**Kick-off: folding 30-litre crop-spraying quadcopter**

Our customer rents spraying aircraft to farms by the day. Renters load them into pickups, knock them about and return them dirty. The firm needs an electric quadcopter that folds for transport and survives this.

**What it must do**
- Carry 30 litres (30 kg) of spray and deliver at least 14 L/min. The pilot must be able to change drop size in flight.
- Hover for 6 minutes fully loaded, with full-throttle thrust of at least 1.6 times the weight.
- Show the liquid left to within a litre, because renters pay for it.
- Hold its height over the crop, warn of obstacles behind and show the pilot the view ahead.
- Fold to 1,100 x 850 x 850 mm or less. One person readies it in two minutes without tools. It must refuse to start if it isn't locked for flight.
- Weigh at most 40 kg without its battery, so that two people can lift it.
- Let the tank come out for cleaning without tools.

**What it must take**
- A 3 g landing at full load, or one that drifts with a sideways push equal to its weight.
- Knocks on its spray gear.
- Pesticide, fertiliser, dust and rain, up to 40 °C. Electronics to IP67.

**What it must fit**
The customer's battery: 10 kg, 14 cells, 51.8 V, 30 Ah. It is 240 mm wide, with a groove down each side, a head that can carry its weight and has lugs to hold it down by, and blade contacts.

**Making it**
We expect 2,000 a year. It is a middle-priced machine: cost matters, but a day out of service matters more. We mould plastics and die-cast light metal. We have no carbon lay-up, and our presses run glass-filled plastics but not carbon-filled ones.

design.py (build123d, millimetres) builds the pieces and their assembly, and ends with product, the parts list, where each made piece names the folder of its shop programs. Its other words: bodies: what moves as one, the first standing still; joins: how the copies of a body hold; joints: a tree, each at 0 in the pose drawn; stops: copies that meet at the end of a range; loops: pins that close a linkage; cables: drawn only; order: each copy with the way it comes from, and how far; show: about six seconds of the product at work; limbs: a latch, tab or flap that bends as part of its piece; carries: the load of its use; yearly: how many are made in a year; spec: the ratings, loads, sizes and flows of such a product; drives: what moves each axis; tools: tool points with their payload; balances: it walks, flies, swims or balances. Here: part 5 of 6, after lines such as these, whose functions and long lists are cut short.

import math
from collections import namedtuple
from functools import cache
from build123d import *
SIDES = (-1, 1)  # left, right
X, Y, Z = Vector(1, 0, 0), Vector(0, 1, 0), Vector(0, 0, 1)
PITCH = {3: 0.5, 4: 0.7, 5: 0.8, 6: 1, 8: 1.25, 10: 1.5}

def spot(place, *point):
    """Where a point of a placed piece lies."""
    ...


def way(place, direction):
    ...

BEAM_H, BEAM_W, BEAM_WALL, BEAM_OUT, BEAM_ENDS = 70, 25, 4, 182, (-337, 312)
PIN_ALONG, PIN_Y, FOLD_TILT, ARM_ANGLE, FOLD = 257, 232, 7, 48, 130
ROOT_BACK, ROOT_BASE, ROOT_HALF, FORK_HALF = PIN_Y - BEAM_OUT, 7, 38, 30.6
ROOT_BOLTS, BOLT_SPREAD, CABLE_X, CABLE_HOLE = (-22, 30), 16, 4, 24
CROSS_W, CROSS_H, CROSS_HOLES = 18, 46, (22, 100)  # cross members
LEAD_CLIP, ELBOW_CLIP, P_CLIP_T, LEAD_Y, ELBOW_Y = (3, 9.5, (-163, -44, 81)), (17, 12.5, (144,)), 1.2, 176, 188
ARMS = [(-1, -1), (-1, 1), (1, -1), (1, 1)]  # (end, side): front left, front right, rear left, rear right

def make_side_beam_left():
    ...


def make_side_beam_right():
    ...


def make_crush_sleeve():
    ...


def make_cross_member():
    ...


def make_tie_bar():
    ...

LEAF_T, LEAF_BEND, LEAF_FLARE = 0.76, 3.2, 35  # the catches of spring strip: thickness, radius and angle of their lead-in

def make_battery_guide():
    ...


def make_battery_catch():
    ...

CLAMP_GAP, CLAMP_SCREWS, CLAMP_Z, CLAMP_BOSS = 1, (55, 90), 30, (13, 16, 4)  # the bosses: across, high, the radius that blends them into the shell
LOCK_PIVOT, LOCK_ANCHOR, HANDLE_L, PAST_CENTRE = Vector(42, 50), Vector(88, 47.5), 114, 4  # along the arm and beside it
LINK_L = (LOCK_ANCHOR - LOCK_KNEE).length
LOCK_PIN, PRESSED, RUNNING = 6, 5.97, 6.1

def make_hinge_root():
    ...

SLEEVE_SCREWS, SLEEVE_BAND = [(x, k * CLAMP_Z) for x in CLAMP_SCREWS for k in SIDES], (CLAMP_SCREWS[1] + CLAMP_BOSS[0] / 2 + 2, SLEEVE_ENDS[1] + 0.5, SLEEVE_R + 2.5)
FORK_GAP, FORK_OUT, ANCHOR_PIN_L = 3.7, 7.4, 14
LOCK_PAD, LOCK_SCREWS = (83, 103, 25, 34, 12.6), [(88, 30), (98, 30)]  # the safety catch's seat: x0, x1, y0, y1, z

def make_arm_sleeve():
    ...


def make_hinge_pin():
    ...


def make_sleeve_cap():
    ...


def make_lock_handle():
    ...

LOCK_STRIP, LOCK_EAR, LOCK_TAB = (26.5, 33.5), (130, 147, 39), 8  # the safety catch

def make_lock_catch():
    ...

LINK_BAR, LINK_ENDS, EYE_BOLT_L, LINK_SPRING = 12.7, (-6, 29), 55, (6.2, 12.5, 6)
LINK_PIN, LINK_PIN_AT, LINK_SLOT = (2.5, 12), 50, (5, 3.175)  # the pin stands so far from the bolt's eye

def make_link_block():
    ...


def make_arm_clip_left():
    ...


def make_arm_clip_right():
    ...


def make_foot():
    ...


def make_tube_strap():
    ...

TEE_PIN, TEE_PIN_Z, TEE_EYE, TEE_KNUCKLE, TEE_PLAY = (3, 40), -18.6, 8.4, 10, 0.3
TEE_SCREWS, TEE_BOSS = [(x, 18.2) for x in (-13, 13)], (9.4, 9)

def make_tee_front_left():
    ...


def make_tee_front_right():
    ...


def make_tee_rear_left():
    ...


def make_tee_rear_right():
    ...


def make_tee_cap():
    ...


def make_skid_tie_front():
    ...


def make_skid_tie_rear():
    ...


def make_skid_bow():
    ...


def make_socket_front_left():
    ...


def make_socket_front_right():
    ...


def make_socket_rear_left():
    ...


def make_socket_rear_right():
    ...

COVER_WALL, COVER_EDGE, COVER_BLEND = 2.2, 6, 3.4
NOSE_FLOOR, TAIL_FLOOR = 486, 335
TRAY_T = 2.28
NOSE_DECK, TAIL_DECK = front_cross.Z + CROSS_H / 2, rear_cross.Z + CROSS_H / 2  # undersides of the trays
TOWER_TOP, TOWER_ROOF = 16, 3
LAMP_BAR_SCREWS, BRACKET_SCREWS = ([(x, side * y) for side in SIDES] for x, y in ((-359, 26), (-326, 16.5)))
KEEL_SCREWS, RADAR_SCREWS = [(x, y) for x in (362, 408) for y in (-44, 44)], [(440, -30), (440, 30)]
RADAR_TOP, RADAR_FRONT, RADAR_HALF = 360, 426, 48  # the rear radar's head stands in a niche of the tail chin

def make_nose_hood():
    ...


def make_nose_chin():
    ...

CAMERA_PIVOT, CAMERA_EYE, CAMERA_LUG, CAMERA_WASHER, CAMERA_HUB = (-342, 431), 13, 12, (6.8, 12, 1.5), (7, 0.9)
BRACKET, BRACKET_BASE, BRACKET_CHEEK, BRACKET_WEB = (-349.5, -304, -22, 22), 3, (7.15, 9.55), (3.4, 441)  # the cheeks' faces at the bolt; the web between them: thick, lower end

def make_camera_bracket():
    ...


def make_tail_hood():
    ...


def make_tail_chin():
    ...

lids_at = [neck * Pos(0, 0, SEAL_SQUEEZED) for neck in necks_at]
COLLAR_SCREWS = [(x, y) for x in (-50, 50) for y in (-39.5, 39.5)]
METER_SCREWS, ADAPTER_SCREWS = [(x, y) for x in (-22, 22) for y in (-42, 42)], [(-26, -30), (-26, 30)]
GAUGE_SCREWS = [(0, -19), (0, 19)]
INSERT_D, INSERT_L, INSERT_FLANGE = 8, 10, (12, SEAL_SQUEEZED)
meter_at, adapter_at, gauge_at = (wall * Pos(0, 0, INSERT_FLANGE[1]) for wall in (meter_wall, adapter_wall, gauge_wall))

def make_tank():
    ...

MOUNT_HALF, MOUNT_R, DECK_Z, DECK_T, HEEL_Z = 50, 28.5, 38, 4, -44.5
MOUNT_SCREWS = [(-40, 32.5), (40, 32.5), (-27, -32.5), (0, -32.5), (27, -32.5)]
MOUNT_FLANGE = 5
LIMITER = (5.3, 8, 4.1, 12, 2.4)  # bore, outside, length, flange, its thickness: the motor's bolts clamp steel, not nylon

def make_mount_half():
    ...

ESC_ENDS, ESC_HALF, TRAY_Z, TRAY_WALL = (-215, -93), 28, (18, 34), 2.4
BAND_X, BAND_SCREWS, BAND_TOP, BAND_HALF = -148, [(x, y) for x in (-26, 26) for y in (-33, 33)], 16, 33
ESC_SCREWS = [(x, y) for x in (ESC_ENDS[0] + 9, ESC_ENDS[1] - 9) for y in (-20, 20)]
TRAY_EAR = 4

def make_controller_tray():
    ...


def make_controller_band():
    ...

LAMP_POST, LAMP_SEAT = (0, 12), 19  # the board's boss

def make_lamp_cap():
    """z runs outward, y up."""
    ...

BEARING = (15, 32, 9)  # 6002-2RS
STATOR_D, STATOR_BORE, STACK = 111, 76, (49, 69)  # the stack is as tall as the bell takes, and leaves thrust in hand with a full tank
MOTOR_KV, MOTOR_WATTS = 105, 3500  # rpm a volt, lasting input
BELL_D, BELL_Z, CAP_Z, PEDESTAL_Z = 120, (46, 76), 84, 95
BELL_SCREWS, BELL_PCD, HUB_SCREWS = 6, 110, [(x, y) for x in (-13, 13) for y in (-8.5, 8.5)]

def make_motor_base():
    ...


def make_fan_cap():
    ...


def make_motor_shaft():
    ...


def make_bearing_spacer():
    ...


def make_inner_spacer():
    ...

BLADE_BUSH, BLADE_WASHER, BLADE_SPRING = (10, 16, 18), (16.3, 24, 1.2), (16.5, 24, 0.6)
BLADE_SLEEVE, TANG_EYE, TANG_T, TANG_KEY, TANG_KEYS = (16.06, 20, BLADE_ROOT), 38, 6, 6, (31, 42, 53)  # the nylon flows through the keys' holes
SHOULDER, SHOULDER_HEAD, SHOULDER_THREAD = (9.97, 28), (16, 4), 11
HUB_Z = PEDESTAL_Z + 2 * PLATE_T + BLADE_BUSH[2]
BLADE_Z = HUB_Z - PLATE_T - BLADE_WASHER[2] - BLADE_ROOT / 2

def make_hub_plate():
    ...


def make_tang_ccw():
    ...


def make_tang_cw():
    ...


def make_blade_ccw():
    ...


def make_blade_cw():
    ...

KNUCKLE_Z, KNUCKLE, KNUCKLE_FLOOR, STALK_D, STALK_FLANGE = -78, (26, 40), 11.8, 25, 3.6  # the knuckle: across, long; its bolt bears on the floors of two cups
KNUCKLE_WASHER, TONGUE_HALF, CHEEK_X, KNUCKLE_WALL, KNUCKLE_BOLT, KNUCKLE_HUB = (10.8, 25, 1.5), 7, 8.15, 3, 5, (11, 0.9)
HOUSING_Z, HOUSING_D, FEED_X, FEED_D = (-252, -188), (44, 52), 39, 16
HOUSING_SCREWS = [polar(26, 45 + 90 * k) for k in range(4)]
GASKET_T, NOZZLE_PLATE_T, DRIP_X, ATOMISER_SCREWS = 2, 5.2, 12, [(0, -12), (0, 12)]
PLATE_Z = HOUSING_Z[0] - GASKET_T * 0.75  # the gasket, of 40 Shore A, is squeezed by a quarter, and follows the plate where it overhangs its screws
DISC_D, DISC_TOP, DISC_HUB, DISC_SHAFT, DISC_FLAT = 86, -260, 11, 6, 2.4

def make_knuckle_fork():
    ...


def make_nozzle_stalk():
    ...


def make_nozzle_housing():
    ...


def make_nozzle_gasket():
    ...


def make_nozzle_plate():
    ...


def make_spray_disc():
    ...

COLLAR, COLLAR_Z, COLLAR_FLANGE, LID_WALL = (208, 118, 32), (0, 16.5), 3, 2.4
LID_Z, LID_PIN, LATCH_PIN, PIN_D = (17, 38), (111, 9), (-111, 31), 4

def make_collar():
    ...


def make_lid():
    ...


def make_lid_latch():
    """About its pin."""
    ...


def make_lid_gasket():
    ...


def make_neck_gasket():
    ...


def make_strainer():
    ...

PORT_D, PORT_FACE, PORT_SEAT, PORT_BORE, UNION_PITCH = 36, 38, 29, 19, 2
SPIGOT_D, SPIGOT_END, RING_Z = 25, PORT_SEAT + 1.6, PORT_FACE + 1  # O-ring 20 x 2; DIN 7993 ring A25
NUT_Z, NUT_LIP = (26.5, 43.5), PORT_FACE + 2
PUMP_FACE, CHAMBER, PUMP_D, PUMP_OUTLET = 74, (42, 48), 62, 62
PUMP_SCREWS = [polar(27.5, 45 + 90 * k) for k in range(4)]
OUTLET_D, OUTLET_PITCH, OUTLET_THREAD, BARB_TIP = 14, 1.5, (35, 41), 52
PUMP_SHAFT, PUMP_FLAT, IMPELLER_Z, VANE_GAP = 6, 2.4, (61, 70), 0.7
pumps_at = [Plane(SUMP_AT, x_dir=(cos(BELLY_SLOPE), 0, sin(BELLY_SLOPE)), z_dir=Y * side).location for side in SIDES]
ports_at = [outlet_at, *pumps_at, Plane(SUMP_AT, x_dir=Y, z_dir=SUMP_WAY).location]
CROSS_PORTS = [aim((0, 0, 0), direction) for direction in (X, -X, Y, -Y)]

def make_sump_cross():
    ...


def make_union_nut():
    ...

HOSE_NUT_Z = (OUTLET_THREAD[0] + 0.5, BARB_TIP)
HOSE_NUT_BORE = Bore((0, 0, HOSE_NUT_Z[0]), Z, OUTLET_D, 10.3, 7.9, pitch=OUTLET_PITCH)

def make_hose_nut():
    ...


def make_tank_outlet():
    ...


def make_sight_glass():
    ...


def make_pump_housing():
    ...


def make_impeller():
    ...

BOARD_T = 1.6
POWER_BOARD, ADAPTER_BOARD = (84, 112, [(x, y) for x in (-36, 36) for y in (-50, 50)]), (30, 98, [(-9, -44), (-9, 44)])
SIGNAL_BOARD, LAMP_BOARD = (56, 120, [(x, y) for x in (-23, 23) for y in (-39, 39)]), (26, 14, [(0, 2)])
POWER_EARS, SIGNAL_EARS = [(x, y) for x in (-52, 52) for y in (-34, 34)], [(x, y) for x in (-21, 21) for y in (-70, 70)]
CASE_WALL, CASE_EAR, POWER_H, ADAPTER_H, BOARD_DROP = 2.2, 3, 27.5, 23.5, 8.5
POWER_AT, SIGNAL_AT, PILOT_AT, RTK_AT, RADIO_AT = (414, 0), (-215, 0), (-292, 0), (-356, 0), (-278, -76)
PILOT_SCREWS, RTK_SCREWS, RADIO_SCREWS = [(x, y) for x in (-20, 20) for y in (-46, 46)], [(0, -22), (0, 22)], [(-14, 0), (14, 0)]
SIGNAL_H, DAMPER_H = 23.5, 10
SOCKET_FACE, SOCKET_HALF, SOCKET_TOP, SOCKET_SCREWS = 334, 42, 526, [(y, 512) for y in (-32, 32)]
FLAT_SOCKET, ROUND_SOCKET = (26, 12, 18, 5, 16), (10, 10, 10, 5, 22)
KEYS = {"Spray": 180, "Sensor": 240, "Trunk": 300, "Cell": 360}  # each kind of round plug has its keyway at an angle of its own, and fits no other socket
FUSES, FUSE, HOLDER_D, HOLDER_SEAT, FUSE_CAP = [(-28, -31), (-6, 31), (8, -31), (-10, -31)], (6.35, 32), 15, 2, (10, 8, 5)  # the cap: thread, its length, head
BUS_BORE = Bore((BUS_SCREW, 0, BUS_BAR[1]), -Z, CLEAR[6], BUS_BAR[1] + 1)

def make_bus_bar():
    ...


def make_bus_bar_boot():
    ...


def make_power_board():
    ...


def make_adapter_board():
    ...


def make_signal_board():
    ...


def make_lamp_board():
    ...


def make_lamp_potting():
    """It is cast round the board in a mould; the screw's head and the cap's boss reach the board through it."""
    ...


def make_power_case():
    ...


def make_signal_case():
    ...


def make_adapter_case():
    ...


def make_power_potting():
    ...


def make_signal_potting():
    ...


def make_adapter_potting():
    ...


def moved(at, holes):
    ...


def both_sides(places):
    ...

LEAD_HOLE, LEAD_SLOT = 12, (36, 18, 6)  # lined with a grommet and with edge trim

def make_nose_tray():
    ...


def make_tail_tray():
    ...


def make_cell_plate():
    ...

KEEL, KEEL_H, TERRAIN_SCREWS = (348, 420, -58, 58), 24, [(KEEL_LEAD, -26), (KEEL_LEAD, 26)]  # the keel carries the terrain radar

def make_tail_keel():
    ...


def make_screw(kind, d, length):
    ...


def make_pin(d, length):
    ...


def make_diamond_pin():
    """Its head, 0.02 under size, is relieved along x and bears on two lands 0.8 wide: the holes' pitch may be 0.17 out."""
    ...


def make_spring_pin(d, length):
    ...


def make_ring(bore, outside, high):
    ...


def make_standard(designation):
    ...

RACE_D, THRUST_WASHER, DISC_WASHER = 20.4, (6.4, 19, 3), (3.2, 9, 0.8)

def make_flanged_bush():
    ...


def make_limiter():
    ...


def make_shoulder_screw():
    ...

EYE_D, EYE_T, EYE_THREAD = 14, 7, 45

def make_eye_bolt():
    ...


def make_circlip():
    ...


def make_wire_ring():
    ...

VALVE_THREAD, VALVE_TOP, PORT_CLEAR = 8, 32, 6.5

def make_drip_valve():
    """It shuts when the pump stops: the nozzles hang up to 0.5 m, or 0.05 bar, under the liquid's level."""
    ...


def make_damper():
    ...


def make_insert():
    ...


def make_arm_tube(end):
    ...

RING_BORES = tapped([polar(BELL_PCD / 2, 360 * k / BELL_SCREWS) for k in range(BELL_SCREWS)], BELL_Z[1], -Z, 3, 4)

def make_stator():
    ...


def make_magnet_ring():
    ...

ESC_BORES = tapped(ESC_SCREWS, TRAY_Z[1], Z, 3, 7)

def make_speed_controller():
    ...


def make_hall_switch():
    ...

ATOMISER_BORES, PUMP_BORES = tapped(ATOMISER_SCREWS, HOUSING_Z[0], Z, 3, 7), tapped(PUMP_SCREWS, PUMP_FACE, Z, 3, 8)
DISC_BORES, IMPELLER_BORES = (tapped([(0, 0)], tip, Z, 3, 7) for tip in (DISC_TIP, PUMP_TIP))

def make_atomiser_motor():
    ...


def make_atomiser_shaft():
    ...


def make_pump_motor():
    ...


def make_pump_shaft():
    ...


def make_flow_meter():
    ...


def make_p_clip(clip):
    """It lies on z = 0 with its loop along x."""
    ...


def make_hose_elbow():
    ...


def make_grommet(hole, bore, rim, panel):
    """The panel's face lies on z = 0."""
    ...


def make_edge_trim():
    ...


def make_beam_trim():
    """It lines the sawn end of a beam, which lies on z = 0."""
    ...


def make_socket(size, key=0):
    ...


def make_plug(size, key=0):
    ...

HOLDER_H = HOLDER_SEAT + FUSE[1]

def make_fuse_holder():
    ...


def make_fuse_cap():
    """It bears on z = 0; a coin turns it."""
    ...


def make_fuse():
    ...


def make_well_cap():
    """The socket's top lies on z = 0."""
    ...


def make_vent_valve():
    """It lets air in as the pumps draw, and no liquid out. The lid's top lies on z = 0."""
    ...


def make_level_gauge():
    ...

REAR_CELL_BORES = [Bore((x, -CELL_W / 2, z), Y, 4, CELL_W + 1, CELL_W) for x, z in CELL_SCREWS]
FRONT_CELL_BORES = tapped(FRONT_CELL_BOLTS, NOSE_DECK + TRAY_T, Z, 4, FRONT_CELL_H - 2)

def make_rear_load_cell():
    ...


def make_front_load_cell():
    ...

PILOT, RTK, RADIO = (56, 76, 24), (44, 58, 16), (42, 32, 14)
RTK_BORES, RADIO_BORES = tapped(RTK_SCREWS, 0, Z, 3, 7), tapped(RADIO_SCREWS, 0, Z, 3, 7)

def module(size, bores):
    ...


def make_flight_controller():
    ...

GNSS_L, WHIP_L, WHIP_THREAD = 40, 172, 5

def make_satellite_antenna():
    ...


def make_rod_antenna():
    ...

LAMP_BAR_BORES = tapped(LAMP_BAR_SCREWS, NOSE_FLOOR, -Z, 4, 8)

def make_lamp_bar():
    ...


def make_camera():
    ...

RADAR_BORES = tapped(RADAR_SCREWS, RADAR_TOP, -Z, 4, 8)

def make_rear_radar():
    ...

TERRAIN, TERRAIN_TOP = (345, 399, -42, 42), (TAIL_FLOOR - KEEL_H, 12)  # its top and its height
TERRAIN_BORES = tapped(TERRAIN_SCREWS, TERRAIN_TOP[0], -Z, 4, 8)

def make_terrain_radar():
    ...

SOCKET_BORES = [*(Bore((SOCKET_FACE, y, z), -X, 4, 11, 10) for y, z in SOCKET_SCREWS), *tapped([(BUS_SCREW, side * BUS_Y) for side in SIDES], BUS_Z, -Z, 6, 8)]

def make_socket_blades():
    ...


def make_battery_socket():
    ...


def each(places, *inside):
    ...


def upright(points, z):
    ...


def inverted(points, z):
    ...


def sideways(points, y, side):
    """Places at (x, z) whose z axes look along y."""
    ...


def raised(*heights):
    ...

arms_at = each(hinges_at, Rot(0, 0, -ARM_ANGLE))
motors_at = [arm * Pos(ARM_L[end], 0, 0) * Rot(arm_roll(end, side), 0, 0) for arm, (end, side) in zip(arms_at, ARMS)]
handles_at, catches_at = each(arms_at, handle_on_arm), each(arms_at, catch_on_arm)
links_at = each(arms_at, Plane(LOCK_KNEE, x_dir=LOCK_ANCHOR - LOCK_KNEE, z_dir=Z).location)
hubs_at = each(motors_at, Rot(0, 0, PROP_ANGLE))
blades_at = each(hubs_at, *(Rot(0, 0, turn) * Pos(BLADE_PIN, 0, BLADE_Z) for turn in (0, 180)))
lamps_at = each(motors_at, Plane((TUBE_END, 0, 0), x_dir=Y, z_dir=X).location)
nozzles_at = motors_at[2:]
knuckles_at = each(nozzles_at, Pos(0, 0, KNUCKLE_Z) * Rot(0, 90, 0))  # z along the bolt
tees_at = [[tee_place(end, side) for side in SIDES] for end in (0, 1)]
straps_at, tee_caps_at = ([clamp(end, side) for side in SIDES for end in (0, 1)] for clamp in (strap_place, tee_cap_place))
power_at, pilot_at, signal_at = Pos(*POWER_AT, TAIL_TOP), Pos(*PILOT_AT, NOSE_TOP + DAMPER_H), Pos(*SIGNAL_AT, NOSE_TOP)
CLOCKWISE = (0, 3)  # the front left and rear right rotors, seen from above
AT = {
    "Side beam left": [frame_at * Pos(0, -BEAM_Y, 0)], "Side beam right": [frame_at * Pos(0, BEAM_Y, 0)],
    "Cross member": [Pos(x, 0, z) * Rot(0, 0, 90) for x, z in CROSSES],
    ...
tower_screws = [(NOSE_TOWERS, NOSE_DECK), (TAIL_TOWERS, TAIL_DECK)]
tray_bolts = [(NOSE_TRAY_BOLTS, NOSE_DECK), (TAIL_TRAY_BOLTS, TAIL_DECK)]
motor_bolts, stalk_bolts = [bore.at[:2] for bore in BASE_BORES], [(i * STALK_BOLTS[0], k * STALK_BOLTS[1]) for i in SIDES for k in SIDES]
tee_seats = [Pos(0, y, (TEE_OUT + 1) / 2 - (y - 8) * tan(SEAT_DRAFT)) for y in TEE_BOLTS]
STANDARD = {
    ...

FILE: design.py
    "Tee screw": ("ISO4762 M4x20", each(tee_caps_at, *sideways(TEE_SCREWS, -CLAMP_GAP - TEE_BOSS[1], -1))),
    "Tee bolt": ("ISO7380 M4x35", each(sum(tees_at, []), *tee_seats)),
    "Tee nut": ("ISO10511 M4", each(sum(tees_at, []), *(Rot(0, 180, 0) * seat for seat in tee_seats))),
    "Tray bolt": ("ISO4762 M4x55", [at for holes, deck in tray_bolts for at in upright(holes, deck + TRAY_T)]),
    "Tray nut": ("ISO10511 M4", [at for holes, deck in tray_bolts for at in inverted(holes, deck - CROSS_H)]),
    "Chin screw": ("ISO4762 M4x12", [at for holes, deck in tower_screws for at in inverted(both_sides(holes), deck - TOWER_ROOF)]),
    "Chin nut": ("ISO10511 M4", [at for holes, deck in tower_screws for at in upright(both_sides(holes), deck + TRAY_T)]),
    "Lamp bar screw": ("ISO7380 M4x8", upright(LAMP_BAR_SCREWS, NOSE_FLOOR + COVER_WALL)),
    "Bracket screw": ("ISO7380 M4x12", inverted(BRACKET_SCREWS, NOSE_FLOOR - BRACKET_BASE)),
    "Bracket nut": ("ISO10511 M4", upright(BRACKET_SCREWS, NOSE_FLOOR + COVER_WALL)),
    "Camera bolt": ("ISO7380 M4x25", sideways([CAMERA_PIVOT], -BRACKET_CHEEK[1] - 0.02, -1)),
    "Camera nut": ("ISO10511 M4", sideways([CAMERA_PIVOT], BRACKET_CHEEK[1] + 0.02, 1)),
    "Keel screw": ("TAPPING 3.5x13", upright(KEEL_SCREWS, TAIL_FLOOR + COVER_WALL)),
    "Radar screw": ("ISO7380 M4x8", upright(RADAR_SCREWS, RADAR_TOP + COVER_WALL) + upright(TERRAIN_SCREWS, TERRAIN_TOP[0] + COVER_WALL)),
    "Damper nut": ("ISO10511 M4", each([pilot_at], *inverted(PILOT_SCREWS, -DAMPER_H - TRAY_T), *upright(PILOT_SCREWS, CASE_EAR))),
    "Module screw": ("ISO7380 M3x8", inverted(moved(RTK_AT, RTK_SCREWS) + moved(RADIO_AT, RADIO_SCREWS), NOSE_DECK)),
    "Signal board screw": ("TAPPING 2.9x8", each(AT["Signal board"], *upright(SIGNAL_BOARD[2], BOARD_T))),
    "Signal case screw": ("ISO7380 M4x12", each([signal_at], *upright(SIGNAL_EARS, CASE_EAR))),
    "Signal case nut": ("ISO10511 M4", each([signal_at], *inverted(SIGNAL_EARS, -TRAY_T))),
    "Bus bar screw": ("ISO7380 M6x10", each(AT["Bus bar"], Pos(BUS_BORE.at))),
    "Power case screw": ("ISO7380 M4x12", each([power_at], *upright(POWER_EARS, CASE_EAR))),
    "Power case nut": ("ISO10511 M4", each([power_at], *inverted(POWER_EARS, -TRAY_T))),
    "Power board screw": ("TAPPING 2.9x8", each(AT["Power board"], *upright(POWER_BOARD[2], BOARD_T))),
    "Socket screw": ("ISO7380 M4x10", [Pos(SOCKET_FACE + TRAY_T, y, z) * Rot(0, 90, 0) for y, z in SOCKET_SCREWS]),
    "Sleeve screw": ("ISO4762 M5x30", each(AT["Sleeve cap"], *sideways(SLEEVE_SCREWS, CLAMP_GAP + CLAMP_BOSS[1], 1))),
    "Mount screw": ("ISO4762 M4x16", each(motors_at, *sideways(MOUNT_SCREWS, -MOUNT_FLANGE, -1))),
    "Mount nut": ("ISO10511 M4", each(motors_at, *sideways(MOUNT_SCREWS, MOUNT_FLANGE, 1))),
    "Controller screw": ("ISO7380 M3x8", each(motors_at, *inverted(ESC_SCREWS, TRAY_Z[1] - TRAY_WALL))),
    "Band screw": ("TAPPING 3.5x13", each(motors_at, *upright(moved((BAND_X, 0), BAND_SCREWS), TRAY_Z[0] + TRAY_EAR))),
    "Lamp screw": ("TAPPING 2.9x8", each(lamps_at, *inverted([LAMP_POST], LAMP_SEAT - BOARD_T))),
    "Motor bolt": ("ISO4762 M5x14", each(motors_at, *inverted(motor_bolts, DECK_Z - LIMITER[2] - LIMITER[4]))),
    "Bell screw": ("ISO7380 M3x10", each(hubs_at, *upright([bore.at[:2] for bore in RING_BORES], CAP_Z - 1.8))),
    "Hub screw": ("ISO7380 M4x40", each(hubs_at, *upright(HUB_SCREWS, HUB_Z))),
    "Blade nut": ("ISO10511 M8", each(blades_at, *inverted([(0, 0)], PEDESTAL_Z - BLADE_Z))),
    "Stalk screw": ("ISO7380 M4x14", each(nozzles_at, *inverted(stalk_bolts, HEEL_Z - STALK_FLANGE - 0.05))),
    "Stalk nut": ("ISO10511 M4", each(nozzles_at, *upright(stalk_bolts, HEEL_Z + 3.55))),
    "Knuckle bolt": (f"ISO4762 M{KNUCKLE_BOLT}x30", each(knuckles_at, *inverted([(0, 0)], -KNUCKLE_FLOOR))),
    "Knuckle nut": (f"ISO10511 M{KNUCKLE_BOLT}", each(knuckles_at, Pos(0, 0, KNUCKLE_FLOOR) * Rot(0, 0, 90))),
    "Housing screw": ("ISO7380 M3x10", each(nozzles_at, *upright(HOUSING_SCREWS, HOUSING_Z[1] + STALK_FLANGE + 0.1))),
    "Nozzle plate screw": ("ISO7380 M3x12", each(nozzles_at, *inverted(HOUSING_SCREWS + ATOMISER_SCREWS, PLATE_Z - NOZZLE_PLATE_T))),
    "Disc screw": ("ISO7380 M3x6", each(nozzles_at, *inverted([(0, 0)], DISC_TOP - DISC_HUB - DISC_WASHER[2]))),
    "Impeller screw": ("ISO7380 M3x6", each(pumps_at, *inverted([(0, 0)], IMPELLER_Z[0] - DISC_WASHER[2]))),
    "Collar screw": ("ISO7380 M4x10", each(lids_at, *upright(COLLAR_SCREWS, COLLAR_FLANGE))),
    "Union seal": ("ORING 20x2", each(ports_at, *raised((PORT_SEAT + SPIGOT_END) / 2))),
    "Pump seal": ("ORING 42x2", each(pumps_at, *raised(PUMP_FACE - 0.8))),
    "Pump screw": ("ISO4762 M3x10", each(pumps_at, *inverted(PUMP_SCREWS, PUMP_FACE - 4))),
    "Meter screw": ("ISO7380 M4x10", each([meter_at], *upright(METER_SCREWS, CASE_EAR))),
    "Gauge screw": ("ISO7380 M4x10", each([gauge_at], *upright(GAUGE_SCREWS, CASE_EAR))),
    "Adapter case screw": ("ISO7380 M4x10", each([adapter_at], *upright(ADAPTER_SCREWS, CASE_EAR))),

    "Adapter board screw": ("TAPPING 2.9x8", each(AT["Adapter board"], *upright(ADAPTER_BOARD[2], BOARD_T)))}
AT.update({name: places for name, (_, places) in STANDARD.items()})


def placed(piece, name):
    return [place * piece for place in AT[name]]


def standard(name):
    return placed(make_standard(STANDARD[name][0]), name)


if __name__ == "__main__":
    assembly = Compound(children=[
        *placed(make_side_beam_left(), "Side beam left"),  # Side beam left
        *placed(make_side_beam_right(), "Side beam right"),  # Side beam right
        *placed(make_cross_member(), "Cross member"),  # Cross member
        *placed(make_tie_bar(), "Tie bar"),  # Tie bar
        *placed(make_crush_sleeve(), "Crush sleeve"),  # Crush sleeve
        *placed(make_hinge_root(), "Hinge root"),  # Hinge root
        *placed(make_diamond_pin(), "Diamond pin"),  # Diamond pin
        *placed(make_flanged_bush(), "Hinge bush"),  # Hinge bush
        *placed(make_grommet(CABLE_HOLE, 20, 31, ROOT_BASE + BEAM_WALL), "Cable bush"),  # Cable bush
        *placed(make_grommet(CABLE_HOLE, 20, 28, BEAM_WALL), "Beam grommet"),  # Beam grommet
        *placed(make_arm_clip_left(), "Arm clip left"),  # Arm clip left
        *placed(make_arm_clip_right(), "Arm clip right"),  # Arm clip right
        *placed(make_battery_guide(), "Battery guide"),  # Battery guide
        *placed(make_battery_catch(), "Battery catch"),  # Battery catch
        *placed(make_beam_trim(), "Beam trim"),  # Beam trim
        *placed(make_p_clip(LEAD_CLIP), "Lead clip"),  # Lead clip
        *placed(make_p_clip(ELBOW_CLIP), "Elbow clip"),  # Elbow clip
        *placed(make_hose_elbow(), "Hose elbow"),  # Hose elbow
        *placed(make_cell_plate(), "Cell plate"),  # Cell plate
        *placed(make_rear_load_cell(), "Rear load cell"),  # Rear load cell
        *placed(make_rod_antenna(), "Rod antenna"),  # Rod antenna
        *placed(make_skid_bow(), "Skid bow"),  # Skid bow
        *placed(make_foot(), "Foot"),  # Foot
        *placed(make_socket_front_left(), "Skid socket front left"),  # Skid socket front left
        *placed(make_socket_front_right(), "Skid socket front right"),  # Skid socket front right
        *placed(make_socket_rear_left(), "Skid socket rear left"),  # Skid socket rear left
        *placed(make_socket_rear_right(), "Skid socket rear right"),  # Skid socket rear right
        *placed(make_tee_front_left(), "Skid tee front left"),  # Skid tee front left
        *placed(make_tee_front_right(), "Skid tee front right"),  # Skid tee front right
        *placed(make_tee_rear_left(), "Skid tee rear left"),  # Skid tee rear left
        *placed(make_tee_rear_right(), "Skid tee rear right"),  # Skid tee rear right
        *placed(make_tee_cap(), "Tee cap"),  # Tee cap
        *placed(make_spring_pin(*TEE_PIN), "Tee pin"),  # Tee pin
        *placed(make_skid_tie_front(), "Skid tie front"),  # Skid tie front
        *placed(make_skid_tie_rear(), "Skid tie rear"),  # Skid tie rear
        *placed(make_tube_strap(), "Tube strap"),  # Tube strap
        *placed(make_nose_tray(), "Nose tray"),  # Nose tray
        *placed(make_tail_tray(), "Tail tray"),  # Tail tray
        *placed(make_tail_keel(), "Tail keel"),  # Tail keel
        *placed(make_grommet(LEAD_HOLE, 8, 16, TRAY_T), "Grommet"),  # Grommet
        *placed(make_edge_trim(), "Edge trim"),  # Edge trim
        *placed(make_damper(), "Damper"),  # Damper
        *placed(make_flight_controller(), "Flight controller"),  # Flight controller
        *placed(module(RTK, RTK_BORES), "RTK unit"),  # RTK unit
        *placed(module(RADIO, RADIO_BORES), "Receiver"),  # Receiver
        *placed(make_signal_board(), "Signal board"),  # Signal board
        *placed(make_signal_case(), "Signal case"),  # Signal case
        *placed(make_signal_potting(), "Signal potting"),  # Signal potting
        *placed(make_socket(FLAT_SOCKET), "Signal socket"),  # Signal socket
        *placed(make_plug(FLAT_SOCKET), "Signal plug"),  # Signal plug
        *placed(make_socket(ROUND_SOCKET, KEYS["Trunk"]), "Trunk socket"),  # Trunk socket
        *placed(make_plug(ROUND_SOCKET, KEYS["Trunk"]), "Trunk plug"),  # Trunk plug
        *placed(make_socket(ROUND_SOCKET, KEYS["Cell"]), "Cell socket"),  # Cell socket
        *placed(make_plug(ROUND_SOCKET, KEYS["Cell"]), "Cell plug"),  # Cell plug
        *placed(make_satellite_antenna(), "Satellite antenna"),  # Satellite antenna
        *placed(make_power_case(), "Power case"),  # Power case
        *placed(make_power_board(), "Power board"),  # Power board
        *placed(make_power_potting(), "Power potting"),  # Power potting
        *placed(make_bus_bar(), "Bus bar"),  # Bus bar
        *placed(make_bus_bar_boot(), "Bus bar boot"),  # Bus bar boot
        *placed(make_well_cap(), "Well cap"),  # Well cap
        *placed(make_fuse_holder(), "Fuse holder"),  # Fuse holder
        *placed(make_fuse_cap(), "Fuse cap"),  # Fuse cap
        *placed(make_fuse(), "Nozzle fuse"),  # Nozzle fuse
        *placed(make_fuse(), "Supply fuse"),  # Supply fuse
        *placed(make_socket(FLAT_SOCKET), "Arm socket"),  # Arm socket
        *placed(make_plug(FLAT_SOCKET), "Arm plug"),  # Arm plug
        *placed(make_arm_sleeve(), "Arm sleeve"),  # Arm sleeve
        *placed(make_sleeve_cap(), "Sleeve cap"),  # Sleeve cap
        *placed(make_hinge_pin(), "Hinge pin"),  # Hinge pin
        *placed(make_pin(LOCK_PIN, 20), "Knee pin"),  # Knee pin
        *placed(make_pin(LOCK_PIN, ANCHOR_PIN_L), "Anchor pin"),  # Anchor pin
        *placed(make_hall_switch(), "Lock sensor"),  # Lock sensor
        *placed(make_lock_handle(), "Lock handle"),  # Lock handle
        *placed(make_link_block(), "Link block"),  # Link block
        *placed(make_eye_bolt(), "Eye bolt"),  # Eye bolt
        *placed(make_ring(*LINK_SPRING), "Link spring"),  # Link spring
        *placed(make_spring_pin(*LINK_PIN), "Link pin"),  # Link pin
        *placed(make_lock_catch(), "Lock catch"),  # Lock catch
        *placed(make_arm_tube(-1), "Front arm tube"),  # Front arm tube
        *placed(make_arm_tube(1), "Rear arm tube"),  # Rear arm tube
        *placed(make_mount_half(), "Mount half"),  # Mount half
        *placed(make_limiter(), "Motor sleeve"),  # Motor sleeve
        *placed(make_controller_tray(), "Controller tray"),  # Controller tray
        *placed(make_speed_controller(), "Speed controller"),  # Speed controller
        *placed(make_motor_base(), "Motor base"),  # Motor base
        *placed(make_stator(), "Stator"),  # Stator
        *placed(make_motor_shaft(), "Motor shaft"),  # Motor shaft
        *placed(make_controller_band(), "Controller band"),  # Controller band
        *placed(make_fan_cap(), "Fan cap"),  # Fan cap
        *placed(make_magnet_ring(), "Magnet ring"),  # Magnet ring
        *placed(make_ring(RACE_D + 0.1, *BEARING[1:]), "Bearing outer ring"),  # Bearing outer ring
        *placed(make_ring(BEARING[0], RACE_D, BEARING[2]), "Bearing inner ring"),  # Bearing inner ring
        *placed(make_bearing_spacer(), "Bearing spacer"),  # Bearing spacer
        *placed(make_inner_spacer(), "Inner spacer"),  # Inner spacer
        *placed(make_circlip(), "Circlip"),  # Circlip
        *placed(make_ring(*THRUST_WASHER), "Shaft washer"),  # Shaft washer
        *placed(make_screw("LOWHEAD", 6, 12), "Shaft screw"),  # Shaft screw
        *placed(make_hub_plate(), "Hub plate"),  # Hub plate
        *placed(make_ring(*BLADE_WASHER), "Blade washer"),  # Blade washer
        *placed(make_ring(*BLADE_BUSH), "Blade bush"),  # Blade bush
        *placed(make_ring(*BLADE_SPRING), "Blade spring"),  # Blade spring
        *placed(make_shoulder_screw(), "Blade bolt"),  # Blade bolt
        *placed(make_ring(*BLADE_SLEEVE), "Blade sleeve"),  # Blade sleeve
        *placed(make_tang_cw(), "Tang CW"),  # Tang CW
        *placed(make_tang_ccw(), "Tang CCW"),  # Tang CCW
        *placed(make_blade_cw(), "Blade CW"),  # Blade CW
        *placed(make_blade_ccw(), "Blade CCW"),  # Blade CCW
        *placed(make_lamp_cap(), "Lamp cap"),  # Lamp cap
        *placed(make_lamp_board(), "Lamp board"),  # Lamp board
        *placed(make_lamp_potting(), "Lamp potting"),  # Lamp potting
        *placed(make_knuckle_fork(), "Knuckle fork"),  # Knuckle fork
        *placed(make_ring(*KNUCKLE_WASHER), "Knuckle washer"),  # Knuckle washer
        *placed(make_nozzle_stalk(), "Nozzle stalk"),  # Nozzle stalk
        *placed(make_nozzle_housing(), "Nozzle housing"),  # Nozzle housing
        *placed(make_atomiser_motor(), "Atomiser motor"),  # Atomiser motor
        *placed(make_atomiser_shaft(), "Atomiser shaft"),  # Atomiser shaft
        *placed(make_nozzle_gasket(), "Nozzle gasket"),  # Nozzle gasket
        *placed(make_nozzle_plate(), "Nozzle plate"),  # Nozzle plate
        *placed(make_spray_disc(), "Spray disc"),  # Spray disc
        *placed(make_ring(*DISC_WASHER), "Disc washer"),  # Disc washer
        *placed(make_drip_valve(), "Drip valve"),  # Drip valve
        *placed(make_insert(), "Insert"),  # Insert
        *placed(make_neck_gasket(), "Neck gasket"),  # Neck gasket
        *placed(make_collar(), "Filler collar"),  # Filler collar
        *placed(make_lid(), "Lid"),  # Lid
        *placed(make_lid_latch(), "Lid latch"),  # Lid latch
        *placed(make_pin(PIN_D, 45), "Lid pin"),  # Lid pin
        *placed(make_pin(PIN_D, 40), "Latch pin"),  # Latch pin
        *placed(make_vent_valve(), "Vent valve"),  # Vent valve
        *placed(make_lid_gasket(), "Lid gasket"),  # Lid gasket
        *placed(make_strainer(), "Strainer"),  # Strainer
        *placed(make_tank_outlet(), "Tank outlet"),  # Tank outlet
        *placed(make_sump_cross(), "Sump cross"),  # Sump cross
        *placed(make_sight_glass(), "Sight glass"),  # Sight glass
        *placed(make_union_nut(), "Union nut"),  # Union nut
        *placed(make_wire_ring(), "Union ring"),  # Union ring
        *placed(make_pump_housing(), "Pump housing"),  # Pump housing
        *placed(make_impeller(), "Impeller"),  # Impeller
        *placed(make_pump_motor(), "Pump motor"),  # Pump motor
        *placed(make_pump_shaft(), "Pump shaft"),  # Pump shaft
        *placed(make_ring(*DISC_WASHER), "Impeller washer"),  # Impeller washer
        *placed(make_hose_nut(), "Hose nut"),  # Hose nut
        *placed(make_flow_meter(), "Flow meter"),  # Flow meter
        *placed(make_level_gauge(), "Level gauge"),  # Level gauge
        *placed(make_adapter_case(), "Adapter case"),  # Adapter case
        *placed(make_adapter_board(), "Adapter board"),  # Adapter board
        *placed(make_adapter_potting(), "Adapter potting"),  # Adapter potting
        *placed(make_socket(ROUND_SOCKET, KEYS["Spray"]), "Spray socket"),  # Spray socket
        *placed(make_plug(ROUND_SOCKET, KEYS["Spray"]), "Spray plug"),  # Spray plug
        *placed(make_socket(ROUND_SOCKET, KEYS["Sensor"]), "Sensor socket"),  # Sensor socket
        *placed(make_plug(ROUND_SOCKET, KEYS["Sensor"]), "Sensor plug"),  # Sensor plug
        *placed(make_tank(), "Tank"),  # Tank
        *placed(make_nose_hood(), "Nose hood"),  # Nose hood
        *placed(make_nose_chin(), "Nose chin"),  # Nose chin
        *placed(make_tail_hood(), "Tail hood"),  # Tail hood
        *placed(make_tail_chin(), "Tail chin"),  # Tail chin
        *placed(make_front_load_cell(), "Front load cell"),  # Front load cell
        *placed(make_lamp_bar(), "Lamp bar"),  # Lamp bar
        *placed(make_camera_bracket(), "Camera bracket"),  # Camera bracket
        *placed(make_camera(), "Camera"),  # Camera
        *placed(make_ring(*CAMERA_WASHER), "Camera washer"),  # Camera washer
        *placed(make_rear_radar(), "Rear radar"),  # Rear radar
        *placed(make_terrain_radar(), "Terrain radar"),  # Terrain radar
        *placed(make_battery_socket(), "Battery socket"),  # Battery socket
        *placed(make_socket_blades(), "Socket blades"),  # Socket blades
        *standard("Root bolt"),  # Root bolt
        *standard("Root dowel"),  # Root dowel
        *standard("Socket nut"),  # Socket nut
        *standard("Frame bolt"),  # Frame bolt
        *standard("Lock pivot"),  # Lock pivot
        *standard("Hinge clip"),  # Hinge clip
        *standard("Link nut"),  # Link nut
        *standard("Lock catch screw"),  # Lock catch screw
        *standard("Lock magnet"),  # Lock magnet
        *standard("Clip screw"),  # Clip screw
        *standard("P-clip screw"),  # P-clip screw
        *standard("Guide screw"),  # Guide screw
        *standard("Battery catch screw"),  # Battery catch screw
        *standard("Battery catch nut"),  # Battery catch nut
        *standard("Cell plate screw"),  # Cell plate screw
        *standard("Cell screw"),  # Cell screw
        *standard("Front cell bolt"),  # Front cell bolt
        *standard("Strap screw"),  # Strap screw
        *standard("Tee screw"),  # Tee screw
        *standard("Tee bolt"),  # Tee bolt
        *standard("Tee nut"),  # Tee nut
        *standard("Tray bolt"),  # Tray bolt
        *standard("Tray nut"),  # Tray nut
        *standard("Chin screw"),  # Chin screw
        *standard("Chin nut"),  # Chin nut
        *standard("Lamp bar screw"),  # Lamp bar screw
        *standard("Bracket screw"),  # Bracket screw
        *standard("Bracket nut"),  # Bracket nut
        *standard("Camera bolt"),  # Camera bolt
        *standard("Camera nut"),  # Camera nut
        *standard("Keel screw"),  # Keel screw
        *standard("Radar screw"),  # Radar screw
        *standard("Damper nut"),  # Damper nut
        *standard("Module screw"),  # Module screw
        *standard("Signal board screw"),  # Signal board screw
        *standard("Signal case screw"),  # Signal case screw
        *standard("Signal case nut"),  # Signal case nut
        *standard("Bus bar screw"),  # Bus bar screw
        *standard("Power case screw"),  # Power case screw
        *standard("Power case nut"),  # Power case nut
        *standard("Power board screw"),  # Power board screw
        *standard("Socket screw"),  # Socket screw
        *standard("Sleeve screw"),  # Sleeve screw
        *standard("Mount screw"),  # Mount screw
        *standard("Mount nut"),  # Mount nut
        *standard("Controller screw"),  # Controller screw
        *standard("Band screw"),  # Band screw
        *standard("Lamp screw"),  # Lamp screw
        *standard("Motor bolt"),  # Motor bolt
        *standard("Bell screw"),  # Bell screw
        *standard("Hub screw"),  # Hub screw
        *standard("Blade nut"),  # Blade nut
        *standard("Stalk screw"),  # Stalk screw
        *standard("Stalk nut"),  # Stalk nut
        *standard("Knuckle bolt"),  # Knuckle bolt
        *standard("Knuckle nut"),  # Knuckle nut
        *standard("Housing screw"),  # Housing screw
        *standard("Nozzle plate screw"),  # Nozzle plate screw
        *standard("Disc screw"),  # Disc screw
        *standard("Impeller screw"),  # Impeller screw
        *standard("Collar screw"),  # Collar screw
        *standard("Union seal"),  # Union seal
        *standard("Pump seal"),  # Pump seal
        *standard("Pump screw"),  # Pump screw
        *standard("Meter screw"),  # Meter screw
        *standard("Gauge screw"),  # Gauge screw
        *standard("Adapter case screw"),  # Adapter case screw
        *standard("Adapter board screw"),  # Adapter board screw
    ])


# ---------------------------------------------------------------- the product
BLACK, COATED, CARBON, SLATE, MILKY = "#26262d plastic", "#2b2b33 paint", "#202026 plastic", "#70728a plastic", "#d8d8e0 plastic"
CAST, TUBING, NYLON = "aluminium A380", "aluminium 6061-T6", "PA6-GF30"
MADE = [
    (TUBING, COATED, "Side beam left, Side beam right, Cross member, Tie bar, Skid bow, Skid tie front, Skid tie rear, Link block"),
    (TUBING, "aluminium", "Bearing spacer, Inner spacer, Crush sleeve"), (CAST, "aluminium", "Tang CW, Tang CCW"),
    ("aluminium 6063-T6", COATED, "Nozzle housing"), ("aluminium 5052-H32", COATED, "Nose tray, Tail tray, Cell plate"),
    (CAST, COATED, "Hinge root, Arm sleeve, Sleeve cap, Lock handle, Skid tee front left, Skid tee front right, Skid tee rear left, Skid tee rear right, Tee cap, "
                   "Skid socket front left, Skid socket front right, Skid socket rear left, Skid socket rear right, Tube strap, Motor base, Fan cap, Hub plate"),
    ("stainless steel 303", "stainless steel", "Motor shaft, Hinge pin"),
    (NYLON, BLACK, "Mount half, Controller tray, Controller band, Knuckle fork, Nozzle stalk, Camera bracket, Nozzle plate, Union nut, Hose nut, Battery guide"),
    (NYLON, "#36363f plastic", "Blade CW, Blade CCW"),
    (NYLON + " V0", BLACK, "Power case, Signal case, Adapter case"),
    ("stainless spring steel 301", "stainless steel", "Lock catch, Battery catch"), ("copper", "tin", "Bus bar"),
    ("ASA", SLATE, "Nose hood, Nose chin, Tail hood, Tail chin, Tail keel"),
    ("HDPE", MILKY, "Tank, Tank outlet"), ("PP", BLACK, "Filler collar, Lid, Strainer"), ("PP-GF30", BLACK, "Pump housing, Impeller"),
    ("acetal (POM)", BLACK, "Lid latch, Spray disc"), ("PC", "clear", "Lamp cap"), ("copolyester", "clear", "Sump cross, Sight glass"),
    ("TPU", BLACK, "Arm clip left, Arm clip right"), ("rubber EPDM", "black rubber", "Foot, Nozzle gasket, Bus bar boot"), ("foam", "black rubber", "Lid gasket, Neck gasket"),
    ("FR4", "green", "Power board, Adapter board, Signal board, Lamp board")]


def listed(names):
    return names.split(", ")


def numbers(vector):
    return [round(value, 4) for value in Vector(vector)]


def thread(d, start, end, male=False, pitch=0):
    return {"male": male, "d": d, "pitch": pitch or PITCH[d], "from": numbers(start), "to": numbers(end)}


def bought(name, material, finish, grams, bores=(), threads=()):
    threads = [*threads, *(thread(bore.d, bore.at, Vector(bore.at) + bore.along * bore.thread) for bore in bores)]
    return {"bought": name, "material": material, "finish": finish, "grams": grams, **({"threads": threads} if threads else {})}


MOTOR_SET = f"frameless outer-rotor motor set {STATOR_D} x {STACK[1] - STACK[0]}, {MOTOR_KV} rpm/V, 52 V {MOTOR_WATTS} W"
ATOMISER, PUMP_MOTOR = "sealed brushless atomiser motor with CAN driver, IP67, 52 V 500 W", "sealed brushless pump motor with driver and shaft seal, IP67, 52 V 30 W"
HOLDER = "sealed board fuse holder with screw cap, for 6.3 x 32, IP67, 250 V 20 A"
SOCKET, LOAD_CELL = "blade battery socket with enclosed M6 terminals, 2 poles, 60 V 300 A, 600 A for 10 s", "load cell 50 kg, IP67"
pieces = {name: {"folder": name.lower().replace(" ", "_"), "material": material, "finish": finish} for material, finish, names in MADE for name in listed(names)}
pieces["Lock catch"]["flexible"] = pieces["Battery catch"]["flexible"] = True
pieces["Sump cross"]["threads"] = [thread(PORT_D, spot(port, 0, 0, PORT_FACE), spot(port, 0, 0, PORT_SEAT - 2), True, UNION_PITCH) for port in CROSS_PORTS]
pieces["Union nut"]["threads"] = [thread(PORT_D, Z * NUT_Z[0], Z * NUT_LIP, False, UNION_PITCH)]
pieces["Pump housing"]["threads"] = [thread(OUTLET_D, (OUTLET_THREAD[1], 0, PUMP_OUTLET), (OUTLET_THREAD[0], 0, PUMP_OUTLET), True, OUTLET_PITCH)]
pieces["Hose nut"]["threads"] = [thread(OUTLET_D, Z * HOSE_NUT_Z[0], Z * (HOSE_NUT_Z[0] + HOSE_NUT_BORE.thread), False, OUTLET_PITCH)]
pieces.update({name: {"bought": designation, **({"finish": "stainless steel"} if designation.startswith(("ISO", "TAPPING")) else {})} for name, (designation, _) in STANDARD.items()})
pieces.update({
    "Front arm tube": bought("carbon fibre tube 50 x 46 x 682, cut and drilled", "carbon fibre", CARBON, 315),
    "Rear arm tube": bought("carbon fibre tube 50 x 46 x 664, cut and drilled", "carbon fibre", CARBON, 307),
    "Hinge bush": bought("flanged wrapped bush 15 x 17 x 9, flange 23, bronze-backed PTFE", "bronze", "bronze", 5.2),
    "Diamond pin": bought("diamond locating pin 5 m6 x 10, hardened stainless", "stainless steel 420", "stainless steel", 1.4),
    "Knee pin": bought("hardened dowel pin 6 m6 x 20, stainless, ISO 8734", "stainless steel 420", "stainless steel", 4.4),
    "Anchor pin": bought("hardened dowel pin 6 m6 x 14, stainless, ISO 8734", "stainless steel 420", "stainless steel", 3.1),
    "Lid pin": bought("grooved pin 4 x 45, stainless, ISO 8740", "stainless steel 303", "stainless steel", 4.4),
    "Latch pin": bought("grooved pin 4 x 40, stainless, ISO 8740", "stainless steel 303", "stainless steel", 3.9),
    "Blade bush": bought("ground spacer bush 10 x 16 x 18, stainless", "stainless steel 420", "stainless steel", 17),
    "Blade sleeve": bought("plain bearing bush ISO 4379, 16 x 20 x 15, bronze", "bronze", "bronze", 13),
    "Blade bolt": bought("low-head shoulder screw 10 f9 x 28, M8 x 11, hardened stainless", "stainless steel 420", "stainless steel", 27, threads=[thread(8, Z * -SHOULDER[1], Z * (-SHOULDER[1] - SHOULDER_THREAD), True)]),
    "Blade spring": bought("wave spring washer 16.5 x 24 x 0.3, 1.5 free, 60 N at 0.6", "stainless spring steel", "stainless steel", 0.6),
    "Link spring": bought("stack of 8 disc springs DIN 2093 A 12.5 x 6.2 x 0.7 in nested pairs, 6.8 free, 1.2 kN at 6", "stainless spring steel", "stainless steel", 4),
    "Link pin": bought("slotted spring pin ISO 8752 2.5 x 12, heavy duty, 4.38 kN, stainless", "stainless spring steel", "stainless steel", 0.28),
    "Tee pin": bought("slotted spring pin ISO 8752 3 x 40, heavy duty, 6.32 kN, stainless", "stainless spring steel", "stainless steel", 1.4),
    "Motor sleeve": bought("knurled flanged compression limiter M5, 5.3 x 8 x 4.1, flange 12 x 2.4", "stainless steel 303", "stainless steel", 2.6),
    **{f"{unit} {part}": bought(f"keyed, latching IP67 {kind}, {rating}", "PA66 and brass", BLACK, grams) for unit, rating, masses in (
        ("Arm", "2 + 8 poles, 100 V, 80 A (150 A for seconds) + 15 A", (16, 14)), ("Signal", "24 poles, 125 V 3 A", (11, 9)), ("Spray", "4 poles, key A, 125 V 5 A", (3, 4)),
        ("Sensor", "4 poles, key B, 125 V 5 A", (3, 4)), ("Trunk", "8 poles, key C, 125 V 4 A", (3, 4)), ("Cell", "4 poles, key D, 125 V 5 A", (3, 4)))
       for part, kind, grams in zip(("socket", "plug"), ("board socket", "cable plug"), masses)},
    **{f"{unit} potting": bought("soft polyurethane potting resin, V0, poured", "polyurethane resin", BLACK, grams) for unit, grams in (("Power", 190), ("Signal", 117), ("Adapter", 55))},
    "Lamp potting": bought("clear polyurethane potting resin, UV-stable, poured", "polyurethane resin", "clear", 2.1),
    "Fuse holder": bought(HOLDER, "PBT and brass", BLACK, 8, threads=[thread(FUSE_CAP[0], Z * HOLDER_H, Z * (HOLDER_H - FUSE_CAP[1] - 1), False, 1)]),
    "Fuse cap": bought(HOLDER, "PBT and brass", BLACK, 2, threads=[thread(FUSE_CAP[0], (0, 0, 0), Z * -FUSE_CAP[1], True, 1)]),
    **{f"{use} fuse": bought(f"sand-filled ceramic fuse 6.3 x 32, {amps} A, 250 V DC, breaks 10 kA", "ceramic", "white plastic", 2.8) for use, amps in (("Nozzle", 15), ("Supply", 4))},
    "Eye bolt": bought("swing bolt DIN 444 LB M6 x 55, threaded to the eye, with a 2.5 pin hole", "stainless steel 304", "stainless steel", 16, threads=[thread(6, X * (EYE_THREAD - EYE_BOLT_L), X * -EYE_BOLT_L, True)]),
    "Lock sensor": bought("sealed Hall switch 5 V, IP67, on at 30 mT, off at 25 mT", "PBT", BLACK, 2),
    "Stator": bought(MOTOR_SET, "electrical steel and copper", "copper", 665),
    "Magnet ring": bought(MOTOR_SET, "steel and NdFeB", "#34343f paint", 355, RING_BORES),
    "Bearing outer ring": {"bought": "BEARING 6002"}, "Bearing inner ring": {"bought": "BEARING 6002"},
    "Circlip": bought("bore circlip DIN 472 32 x 1.2, groove 33.7 x 1.3", "spring steel", "blackened spring steel", 2.3),
    "Shaft screw": bought("ultra-low head screw M6 x 12, head 10 x 1.5, stainless, with locking patch", "stainless steel 304", "stainless steel", 3.1, threads=[thread(6, (0, 0, 0), Z * -12, True)]),
    "Shaft washer": bought("hardened thick washer 6.4 x 19 x 3, zinc steel", "steel C45", "zinc steel", 5.9),
    **{name: bought("large or penny washer ISO7093 M3, 9 x 0.8, stainless", "stainless steel 316", "stainless steel", 0.35) for name in ("Disc washer", "Impeller washer")},
    "Knuckle washer": bought("rubber friction washer 10.8 x 25 x 1.5, EPDM 70 Shore", "rubber EPDM", "black rubber", 0.7),
    "Camera washer": bought("rubber friction washer 6.8 x 12 x 1.5, EPDM 70 Shore", "rubber EPDM", "black rubber", 0.14),
    "Blade washer": bought("ptfe thrust washer 16.3 x 24 x 1.2", "ptfe", "white plastic", 0.6),
    "Speed controller": bought("potted IP67 speed controller with CAN and back-up PWM inputs, lamp output, switch input and sealed screw terminals, 52 V 110 A, 165 A peak a phase, draws 150 A at most", "aluminium", COATED, 300, ESC_BORES),
    "Atomiser motor": bought(ATOMISER, "stainless steel 316", "stainless steel", 280, ATOMISER_BORES),
    "Atomiser shaft": bought(ATOMISER, "stainless steel 316", "stainless steel", 13, DISC_BORES),
    "Drip valve": bought("anti-drip check valve, opens at 0.1 bar, M10x1 with its seal, push-in for 10 mm hose", "stainless steel 316", "stainless steel", 28, threads=[thread(10, Z * -1, Z * -VALVE_THREAD, True, 1)]),
    "Pump motor": bought(PUMP_MOTOR, "aluminium", COATED, 270, PUMP_BORES), "Pump shaft": bought(PUMP_MOTOR, "stainless steel 316", "stainless steel", 11, IMPELLER_BORES),
    "Union ring": bought("round wire snap ring DIN 7993 A25", "stainless spring steel", "stainless steel", 1.9),
    "Insert": bought("spin-weld boss, HDPE, closed end, with a stainless M4 thread, 8 x 10, flange 12", "HDPE", MILKY, 1.3, threads=[thread(4, (0, 0, 0), Z * (1.5 - INSERT_L))]),
    "Flow meter": bought("two-channel ultrasonic flow meter 12 V 1 W, IP67, push-in ports for 10 mm hose", "PPS", BLACK, 130),
    "Hose elbow": bought("push-in union elbow for 10 mm hose, FKM seals", "acetal (POM)", BLACK, 11),
    "Lead clip": bought("nylon P-clip for a 3 mm cable, M4 hole", "PA66", BLACK, 0.4), "Elbow clip": bought("nylon P-clip for 17 mm, M4 hole", "PA66", BLACK, 1.4),
    "Level gauge": bought("capacitive level sensor that reads through the wall, IP67, 12 V", "PP", BLACK, 12),
    "Front load cell": bought("bridge " + LOAD_CELL, "aluminium", "aluminium", 30, FRONT_CELL_BORES),
    "Rear load cell": bought("beam " + LOAD_CELL, "aluminium", COATED, 55, REAR_CELL_BORES),
    "Flight controller": bought("flight controller with two isolated CAN ports, four PWM outputs, SPI and serial ports, IP67, 12 to 80 V 5 W", "aluminium", COATED, 120),
    "Damper": bought("rubber buffer mount 10 x 10 M4, two studs 10 mm", "zinc steel", "black", 3.7, threads=[thread(4, (0, 0, 0), Z * -10, True), thread(4, Z * DAMPER_H, Z * (DAMPER_H + 10), True)]),
    **{name: {**bought(article, "rubber", "black rubber", grams), "flexible": True} for name, article, grams in (
        ("Grommet", "rubber grommet for a 12 mm hole, 12 x 8, 2 mm panel", 0.95), ("Beam grommet", "rubber grommet for a 24 mm hole, 24 x 20, 4 mm panel", 2.1),
        ("Cable bush", "long rubber cable bush for a 24 mm hole, 24 x 20, 11 mm panel", 3.5), ("Edge trim", "rubber edge trim for 2 mm sheet, 100 long", 0.9), ("Well cap", "rubber blanking plug for a 12 mm hole, EPDM", 0.7),
        ("Beam trim", "rubber edge trim for a 4 mm wall, 160 long", 2),
        ("Vent valve", "snap-in duckbill vent valve for a 6 mm hole, FKM rubber, opens at 2 mbar", 0.4))},
    "RTK unit": bought("dual-antenna RTK receiver, IP67, 12 V 2 W", "aluminium", COATED, 50, RTK_BORES),
    "Receiver": bought("2.4 GHz control and video link with serial and Ethernet ports, IP67, 12 V 3 W", "aluminium", COATED, 30, RADIO_BORES),
    "Satellite antenna": bought("helical GNSS antenna, IP67", "PC", BLACK, 18),
    "Rod antenna": bought("2.4 GHz rod antenna", "TPE and brass", BLACK, 12, threads=[thread(6, (0, 0, 0), Z * -WHIP_THREAD, True, 0.75)]),
    "Camera": bought("pilot's Ethernet ball camera with a tilting lug, IP67, 12 V 2 W", "PC", BLACK, 48),
    "Lamp bar": bought("LED lamp bar with two lamps, IP67, 12 V 8 W", "aluminium", COATED, 95, LAMP_BAR_BORES),
    "Rear radar": bought("24 GHz obstacle radar with a loop-through socket, IP67, 12 V 2 W", "PC", BLACK, 170, RADAR_BORES),
    "Terrain radar": bought("24 GHz terrain radar, IP67, 12 V 2 W", "PC", BLACK, 65, TERRAIN_BORES),

    "Battery socket": bought(SOCKET, "PA66", BLACK, 150, SOCKET_BORES), "Socket blades": bought(SOCKET, "copper", "copper", 58)})


def share(name, k, of):
    return range(len(AT[name]) * k // of, len(AT[name]) * (k + 1) // of)


def copies(names, k=0, of=1):
    """The k-th of so many equal shares of the copies of each piece named."""
    return [f"{name}-{i + 1}" for name in listed(names) for i in share(name, k, of)]


def joined(name, host, how):
    """Joins each copy of a piece to the copy of the host that it sits on."""
    hosts = copies(host)
    return [[copy, hosts[i * len(hosts) // len(AT[name])], how] for i, copy in enumerate(copies(name))]


def put(names, k=0, of=1, along=Z, travel=70):
    """Steps that bring a share of each piece in, from a direction in the piece's own axes; copies that come the same way go in together."""
    steps = []
    for name in listed(names):
        ways = {}
        for i in share(name, k, of):
            ways.setdefault(tuple(numbers(way(AT[name][i], along))), []).append(f"{name}-{i + 1}")
        steps += [{"put": group, "from": list(direction), "travel": travel} for direction, group in ways.items()]
    return steps


def bring(what, direction, travel):
    return [{"put": what, "from": numbers(direction), "travel": travel}]


def built(name, steps, direction, travel):
    """A group that is built aside and then brought in."""
    return [{"group": name, "steps": steps}, *bring(["@" + name], direction, travel)]


def from_aside(name, k, rise):
    """Fasteners of a nozzle that come in from the side, and then along their axes."""
    steps = []
    for i in share(name, k, 2):
        side = math.copysign(70, spot(nozzles_at[k].inverse(), *AT[name][i].position).Y)
        steps.append({"put": [f"{name}-{i + 1}"], "path": [numbers(way(AT[name][i], Z * rise)), numbers(way(nozzles_at[k], Y * side))]})
    return steps


def hinge(name, on, place, axis=Z, **more):
    return {"name": name, "type": "hinge", "on": on, "moves": name, "at": numbers(place.position), "axis": numbers(way(place, axis)), **more}


def knee_angle(fold):
    """The angle between a lock's handle and its link when the arm is folded so far."""
    span = (spot(Rot(0, 0, -fold), *LOCK_ANCHOR) - LOCK_PIVOT).length
    return math.degrees(math.acos((HANDLE_L ** 2 + LINK_L ** 2 - span ** 2) / (2 * HANDLE_L * LINK_L)))


CORNERS, HANDS = ["front left", "front right", "rear left", "rear right"], ["left", "right"]
tubes, clips = copies("Front arm tube, Rear arm tube"), [f"Arm clip {hand}-{end}" for end in (1, 2) for hand in HANDS]
blades, tangs = ([f"{name} {'CW' if k in CLOCKWISE else 'CCW'}-{2 * (k // 2) + j + 1}" for k in range(4) for j in (0, 1)] for name in ("Blade", "Tang"))
BLADE_FOLD, BLADE_SPLAY, LID_SWING, LATCH_SWING = 110, 6, 110, 31
STOP_GIVE, HANDLE_SWING = 0.2, (-86, 15)
CATCH_LIFT, KEEPER_LIFT = 4, 5
KNEE_SWING = round(knee_angle(0) + knee_angle(FOLD), 1)
bodies, joints, loops, stops, drives, limbs, stowed = {"frame": []}, [], [], [], [], [], {}
for k, corner in enumerate(CORNERS):
    arm, lock, link, catch, rotor = (f"{corner} {part}" for part in ("arm", "lock", "link", "catch", "rotor"))
    bodies[arm] = [tubes[k], *copies("Arm sleeve, Sleeve cap, Sleeve screw, Hinge pin, Hinge clip, Anchor pin, Lock sensor, Lock catch, Lock catch screw, Mount half, Motor sleeve, Mount screw, Mount nut, Controller tray, Controller band, "
                                     "Speed controller, Controller screw, Band screw, Lamp cap, Lamp board, Lamp potting, Lamp screw, Motor base, Motor bolt, Stator, Bearing outer ring, Bearing spacer, Circlip", k, 4)]
    bodies[lock], bodies[link] = copies("Lock handle, Knee pin, Lock magnet", k, 4), copies("Link block, Eye bolt, Link spring, Link nut, Link pin", k, 4)
    bodies[rotor] = copies("Fan cap, Magnet ring, Bell screw, Motor shaft, Bearing inner ring, Inner spacer, Shaft washer, Shaft screw, Hub plate, Hub screw, Blade bolt, Blade nut, Blade washer, Blade bush, Blade spring", k, 4)
    folded = {f"{corner} blade {j + 1}": BLADE_SPLAY * ARMS[k][0] * ARMS[k][1] - 90 * side for j, side in enumerate(SIDES)}  # along the arm, clear of the body
    stowed.update(folded)
    limbs.append({"name": catch, "of": f"Lock catch-{k + 1}", "box": [[LOCK_PAD[1], 20, -1], [LOCK_EAR[1] + 1, 50, 8]], "at": numbers(spot(catches_at[k], LOCK_PAD[1], LOCK_SCREWS[0][1], LEAF_T)),
                  "axis": numbers(way(catches_at[k], -Y)), "range": [0, CATCH_LIFT]})
    joints += [hinge(arm, "frame", arms_at[k], -Z, range=[-STOP_GIVE, FOLD]),
               hinge(lock, "frame", handles_at[k], range=list(HANDLE_SWING), holds_by=copies("Lock catch, Lock handle", k, 4)),
               hinge(link, lock, links_at[k], range=[0, KNEE_SWING], after={**folded, catch: CATCH_LIFT}, holds_by=[clips[k], tubes[k]]),
               hinge(rotor, arm, motors_at[k] * Pos(0, 0, BLADE_Z), -Z if k in CLOCKWISE else Z)]
    loops.append({"between": [link, arm], "at": numbers(spot(arms_at[k], *LOCK_ANCHOR)), "axis": numbers(way(arms_at[k], Z))})
    drives.append({"joint": rotor, "by": copies("Stator, Magnet ring", k, 4), "rated": 9.3, "peak": 15, "speed": 4920 * 6})
    for j, name in enumerate(folded):
        bodies[name] = [blades[2 * k + j], tangs[2 * k + j], f"Blade sleeve-{2 * k + j + 1}"]
        joints.append(hinge(name, rotor, blades_at[2 * k + j], range=[-BLADE_FOLD, BLADE_FOLD], holds_by=[f"Blade washer-{4 * k + 2 * j + 2}", blades[2 * k + j]]))
